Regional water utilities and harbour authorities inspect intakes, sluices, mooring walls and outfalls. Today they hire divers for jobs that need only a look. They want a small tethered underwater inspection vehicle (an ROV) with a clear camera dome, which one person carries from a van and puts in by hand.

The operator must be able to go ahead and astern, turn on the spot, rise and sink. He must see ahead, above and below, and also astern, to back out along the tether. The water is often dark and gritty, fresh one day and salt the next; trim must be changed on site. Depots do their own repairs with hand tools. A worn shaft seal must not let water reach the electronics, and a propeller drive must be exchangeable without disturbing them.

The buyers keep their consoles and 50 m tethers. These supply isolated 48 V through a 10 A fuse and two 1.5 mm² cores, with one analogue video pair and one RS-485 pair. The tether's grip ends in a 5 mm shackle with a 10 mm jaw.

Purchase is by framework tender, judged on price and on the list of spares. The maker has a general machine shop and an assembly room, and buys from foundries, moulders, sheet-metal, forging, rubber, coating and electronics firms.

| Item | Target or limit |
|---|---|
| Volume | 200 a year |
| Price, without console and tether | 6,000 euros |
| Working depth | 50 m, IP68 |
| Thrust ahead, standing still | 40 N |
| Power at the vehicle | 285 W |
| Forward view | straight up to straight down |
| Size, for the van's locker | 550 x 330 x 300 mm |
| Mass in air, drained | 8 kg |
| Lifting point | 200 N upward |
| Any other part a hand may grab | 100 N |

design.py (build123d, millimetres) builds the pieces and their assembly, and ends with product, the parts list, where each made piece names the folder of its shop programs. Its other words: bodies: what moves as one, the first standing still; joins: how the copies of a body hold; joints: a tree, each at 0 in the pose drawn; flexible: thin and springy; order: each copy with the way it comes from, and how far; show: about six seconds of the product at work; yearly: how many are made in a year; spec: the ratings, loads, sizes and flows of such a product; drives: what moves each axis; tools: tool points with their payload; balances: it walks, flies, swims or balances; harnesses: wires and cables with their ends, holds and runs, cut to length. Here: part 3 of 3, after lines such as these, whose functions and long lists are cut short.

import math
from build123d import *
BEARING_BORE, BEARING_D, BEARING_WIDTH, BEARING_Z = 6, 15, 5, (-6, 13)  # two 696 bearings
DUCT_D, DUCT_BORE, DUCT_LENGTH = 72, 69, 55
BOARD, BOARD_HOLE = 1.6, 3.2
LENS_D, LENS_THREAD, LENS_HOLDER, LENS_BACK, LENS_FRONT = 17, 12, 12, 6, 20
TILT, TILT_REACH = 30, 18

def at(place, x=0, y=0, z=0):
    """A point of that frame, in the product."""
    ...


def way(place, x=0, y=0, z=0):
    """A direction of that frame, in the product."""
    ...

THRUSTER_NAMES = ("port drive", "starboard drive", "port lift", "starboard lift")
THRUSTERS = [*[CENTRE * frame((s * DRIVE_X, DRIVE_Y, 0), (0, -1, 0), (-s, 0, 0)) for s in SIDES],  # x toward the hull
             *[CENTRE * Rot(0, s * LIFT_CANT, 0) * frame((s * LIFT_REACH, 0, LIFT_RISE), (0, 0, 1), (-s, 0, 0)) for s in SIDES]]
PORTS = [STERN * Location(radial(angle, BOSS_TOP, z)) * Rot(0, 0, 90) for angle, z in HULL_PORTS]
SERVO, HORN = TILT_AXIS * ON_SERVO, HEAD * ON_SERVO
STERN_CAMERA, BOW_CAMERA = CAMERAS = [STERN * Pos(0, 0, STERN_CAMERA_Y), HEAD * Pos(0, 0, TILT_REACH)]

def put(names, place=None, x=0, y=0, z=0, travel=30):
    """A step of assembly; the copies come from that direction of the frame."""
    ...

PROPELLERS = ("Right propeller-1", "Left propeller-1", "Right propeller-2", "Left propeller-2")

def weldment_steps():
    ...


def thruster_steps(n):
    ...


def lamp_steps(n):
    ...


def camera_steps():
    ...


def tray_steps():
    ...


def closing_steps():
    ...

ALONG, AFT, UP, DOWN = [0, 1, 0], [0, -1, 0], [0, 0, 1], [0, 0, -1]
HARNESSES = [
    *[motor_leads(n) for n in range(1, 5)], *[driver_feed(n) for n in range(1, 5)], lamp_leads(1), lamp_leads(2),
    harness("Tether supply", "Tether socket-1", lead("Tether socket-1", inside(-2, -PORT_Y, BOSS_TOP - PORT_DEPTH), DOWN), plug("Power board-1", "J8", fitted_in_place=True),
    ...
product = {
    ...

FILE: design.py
    "joints": [
        *[{"name": name, "type": "hinge", "on": "hull", "moves": name, "at": at(t, z=BEARING_Z[1]), "axis": way(t, z=1)} for name, t in zip(THRUSTER_NAMES, THRUSTERS)],
        {"name": "camera tilt", "type": "hinge", "on": "hull", "moves": "camera", "at": at(SERVO, z=8), "axis": [1, 0, 0], "range": [-90 - TILT, 90 - TILT]},
    ],
    "drives": [
        # 0.083 N m an amp; the driver gives 2 A r.m.s. and 3 A at the crest. At 3000 rpm and 20 N of thrust, propeller and seals take 0.158 N m.
        *[{"joint": name, "by": [f"Motor-{n}", f"Motor rotor-{n}"], "rated": 0.16, "peak": 0.17, "speed": 18000} for n, name in enumerate(THRUSTER_NAMES, 1)],
        {"joint": "camera tilt", "by": ["Servo-1", "Servo horn-1"], "rated": 0.06, "peak": 0.18, "speed": 400},
    ],
    "tools": [{"on": "Camera lens-2", "at": at(BOW_CAMERA, z=BOARD + LENS_FRONT), "payload_kg": 0}],
    "balances": True,
    "harnesses": HARNESSES,
    "order": [
        *weldment_steps(),
        *[step for n in range(1, 5) for step in thruster_steps(n)],
        *lamp_steps(1), *lamp_steps(2),
        *[put(name, port, z=1) for n, (port, fitting) in enumerate(zip(PORTS, ("Tether socket-1", "Depth sensor-1", "Test plug-1")), 1) for name in (f"Port O-ring-{n}", fitting)],
        *camera_steps(), *tray_steps(), *closing_steps(),
    ],
    "show": [
        {"light": True, "seconds": 0.5},
        {"move": {"port lift": -1080, "starboard lift": 1080, "camera tilt": -60 - TILT}, "seconds": 2, "steady": True},
        {"move": {"port drive": -1080, "starboard drive": 1080, "camera tilt": -TILT}, "seconds": 2, "steady": True},
        {"move": {"port drive": -1620, "starboard drive": 540, "camera tilt": 70 - TILT}, "seconds": 1, "steady": True},
        {"move": {"port lift": 0, "starboard lift": 0, "camera tilt": 0}, "seconds": 1.5, "steady": True},
    ],
    "spec": {"grams": 6300,
             "volts": 48, "watts": 285, "ip": 68,
             "loads": [{"on": "Handle-1", "newtons": 200, "way": UP},  # lifted out with a jerk
                       {"in": "Hull tube-1", "bar": 5},  # 50 m of water, which presses from outside
                       {"on": "Duct-1", "newtons": 100, "way": UP, "at": at(THRUSTERS[0], y=-DUCT_D / 2, z=DUCT_LENGTH)},  # picked up by a duct
                       *[{"on": name, "newtons": 20, "way": way(t, z=-1)} for name, t in zip(PROPELLERS, THRUSTERS)]]},
}
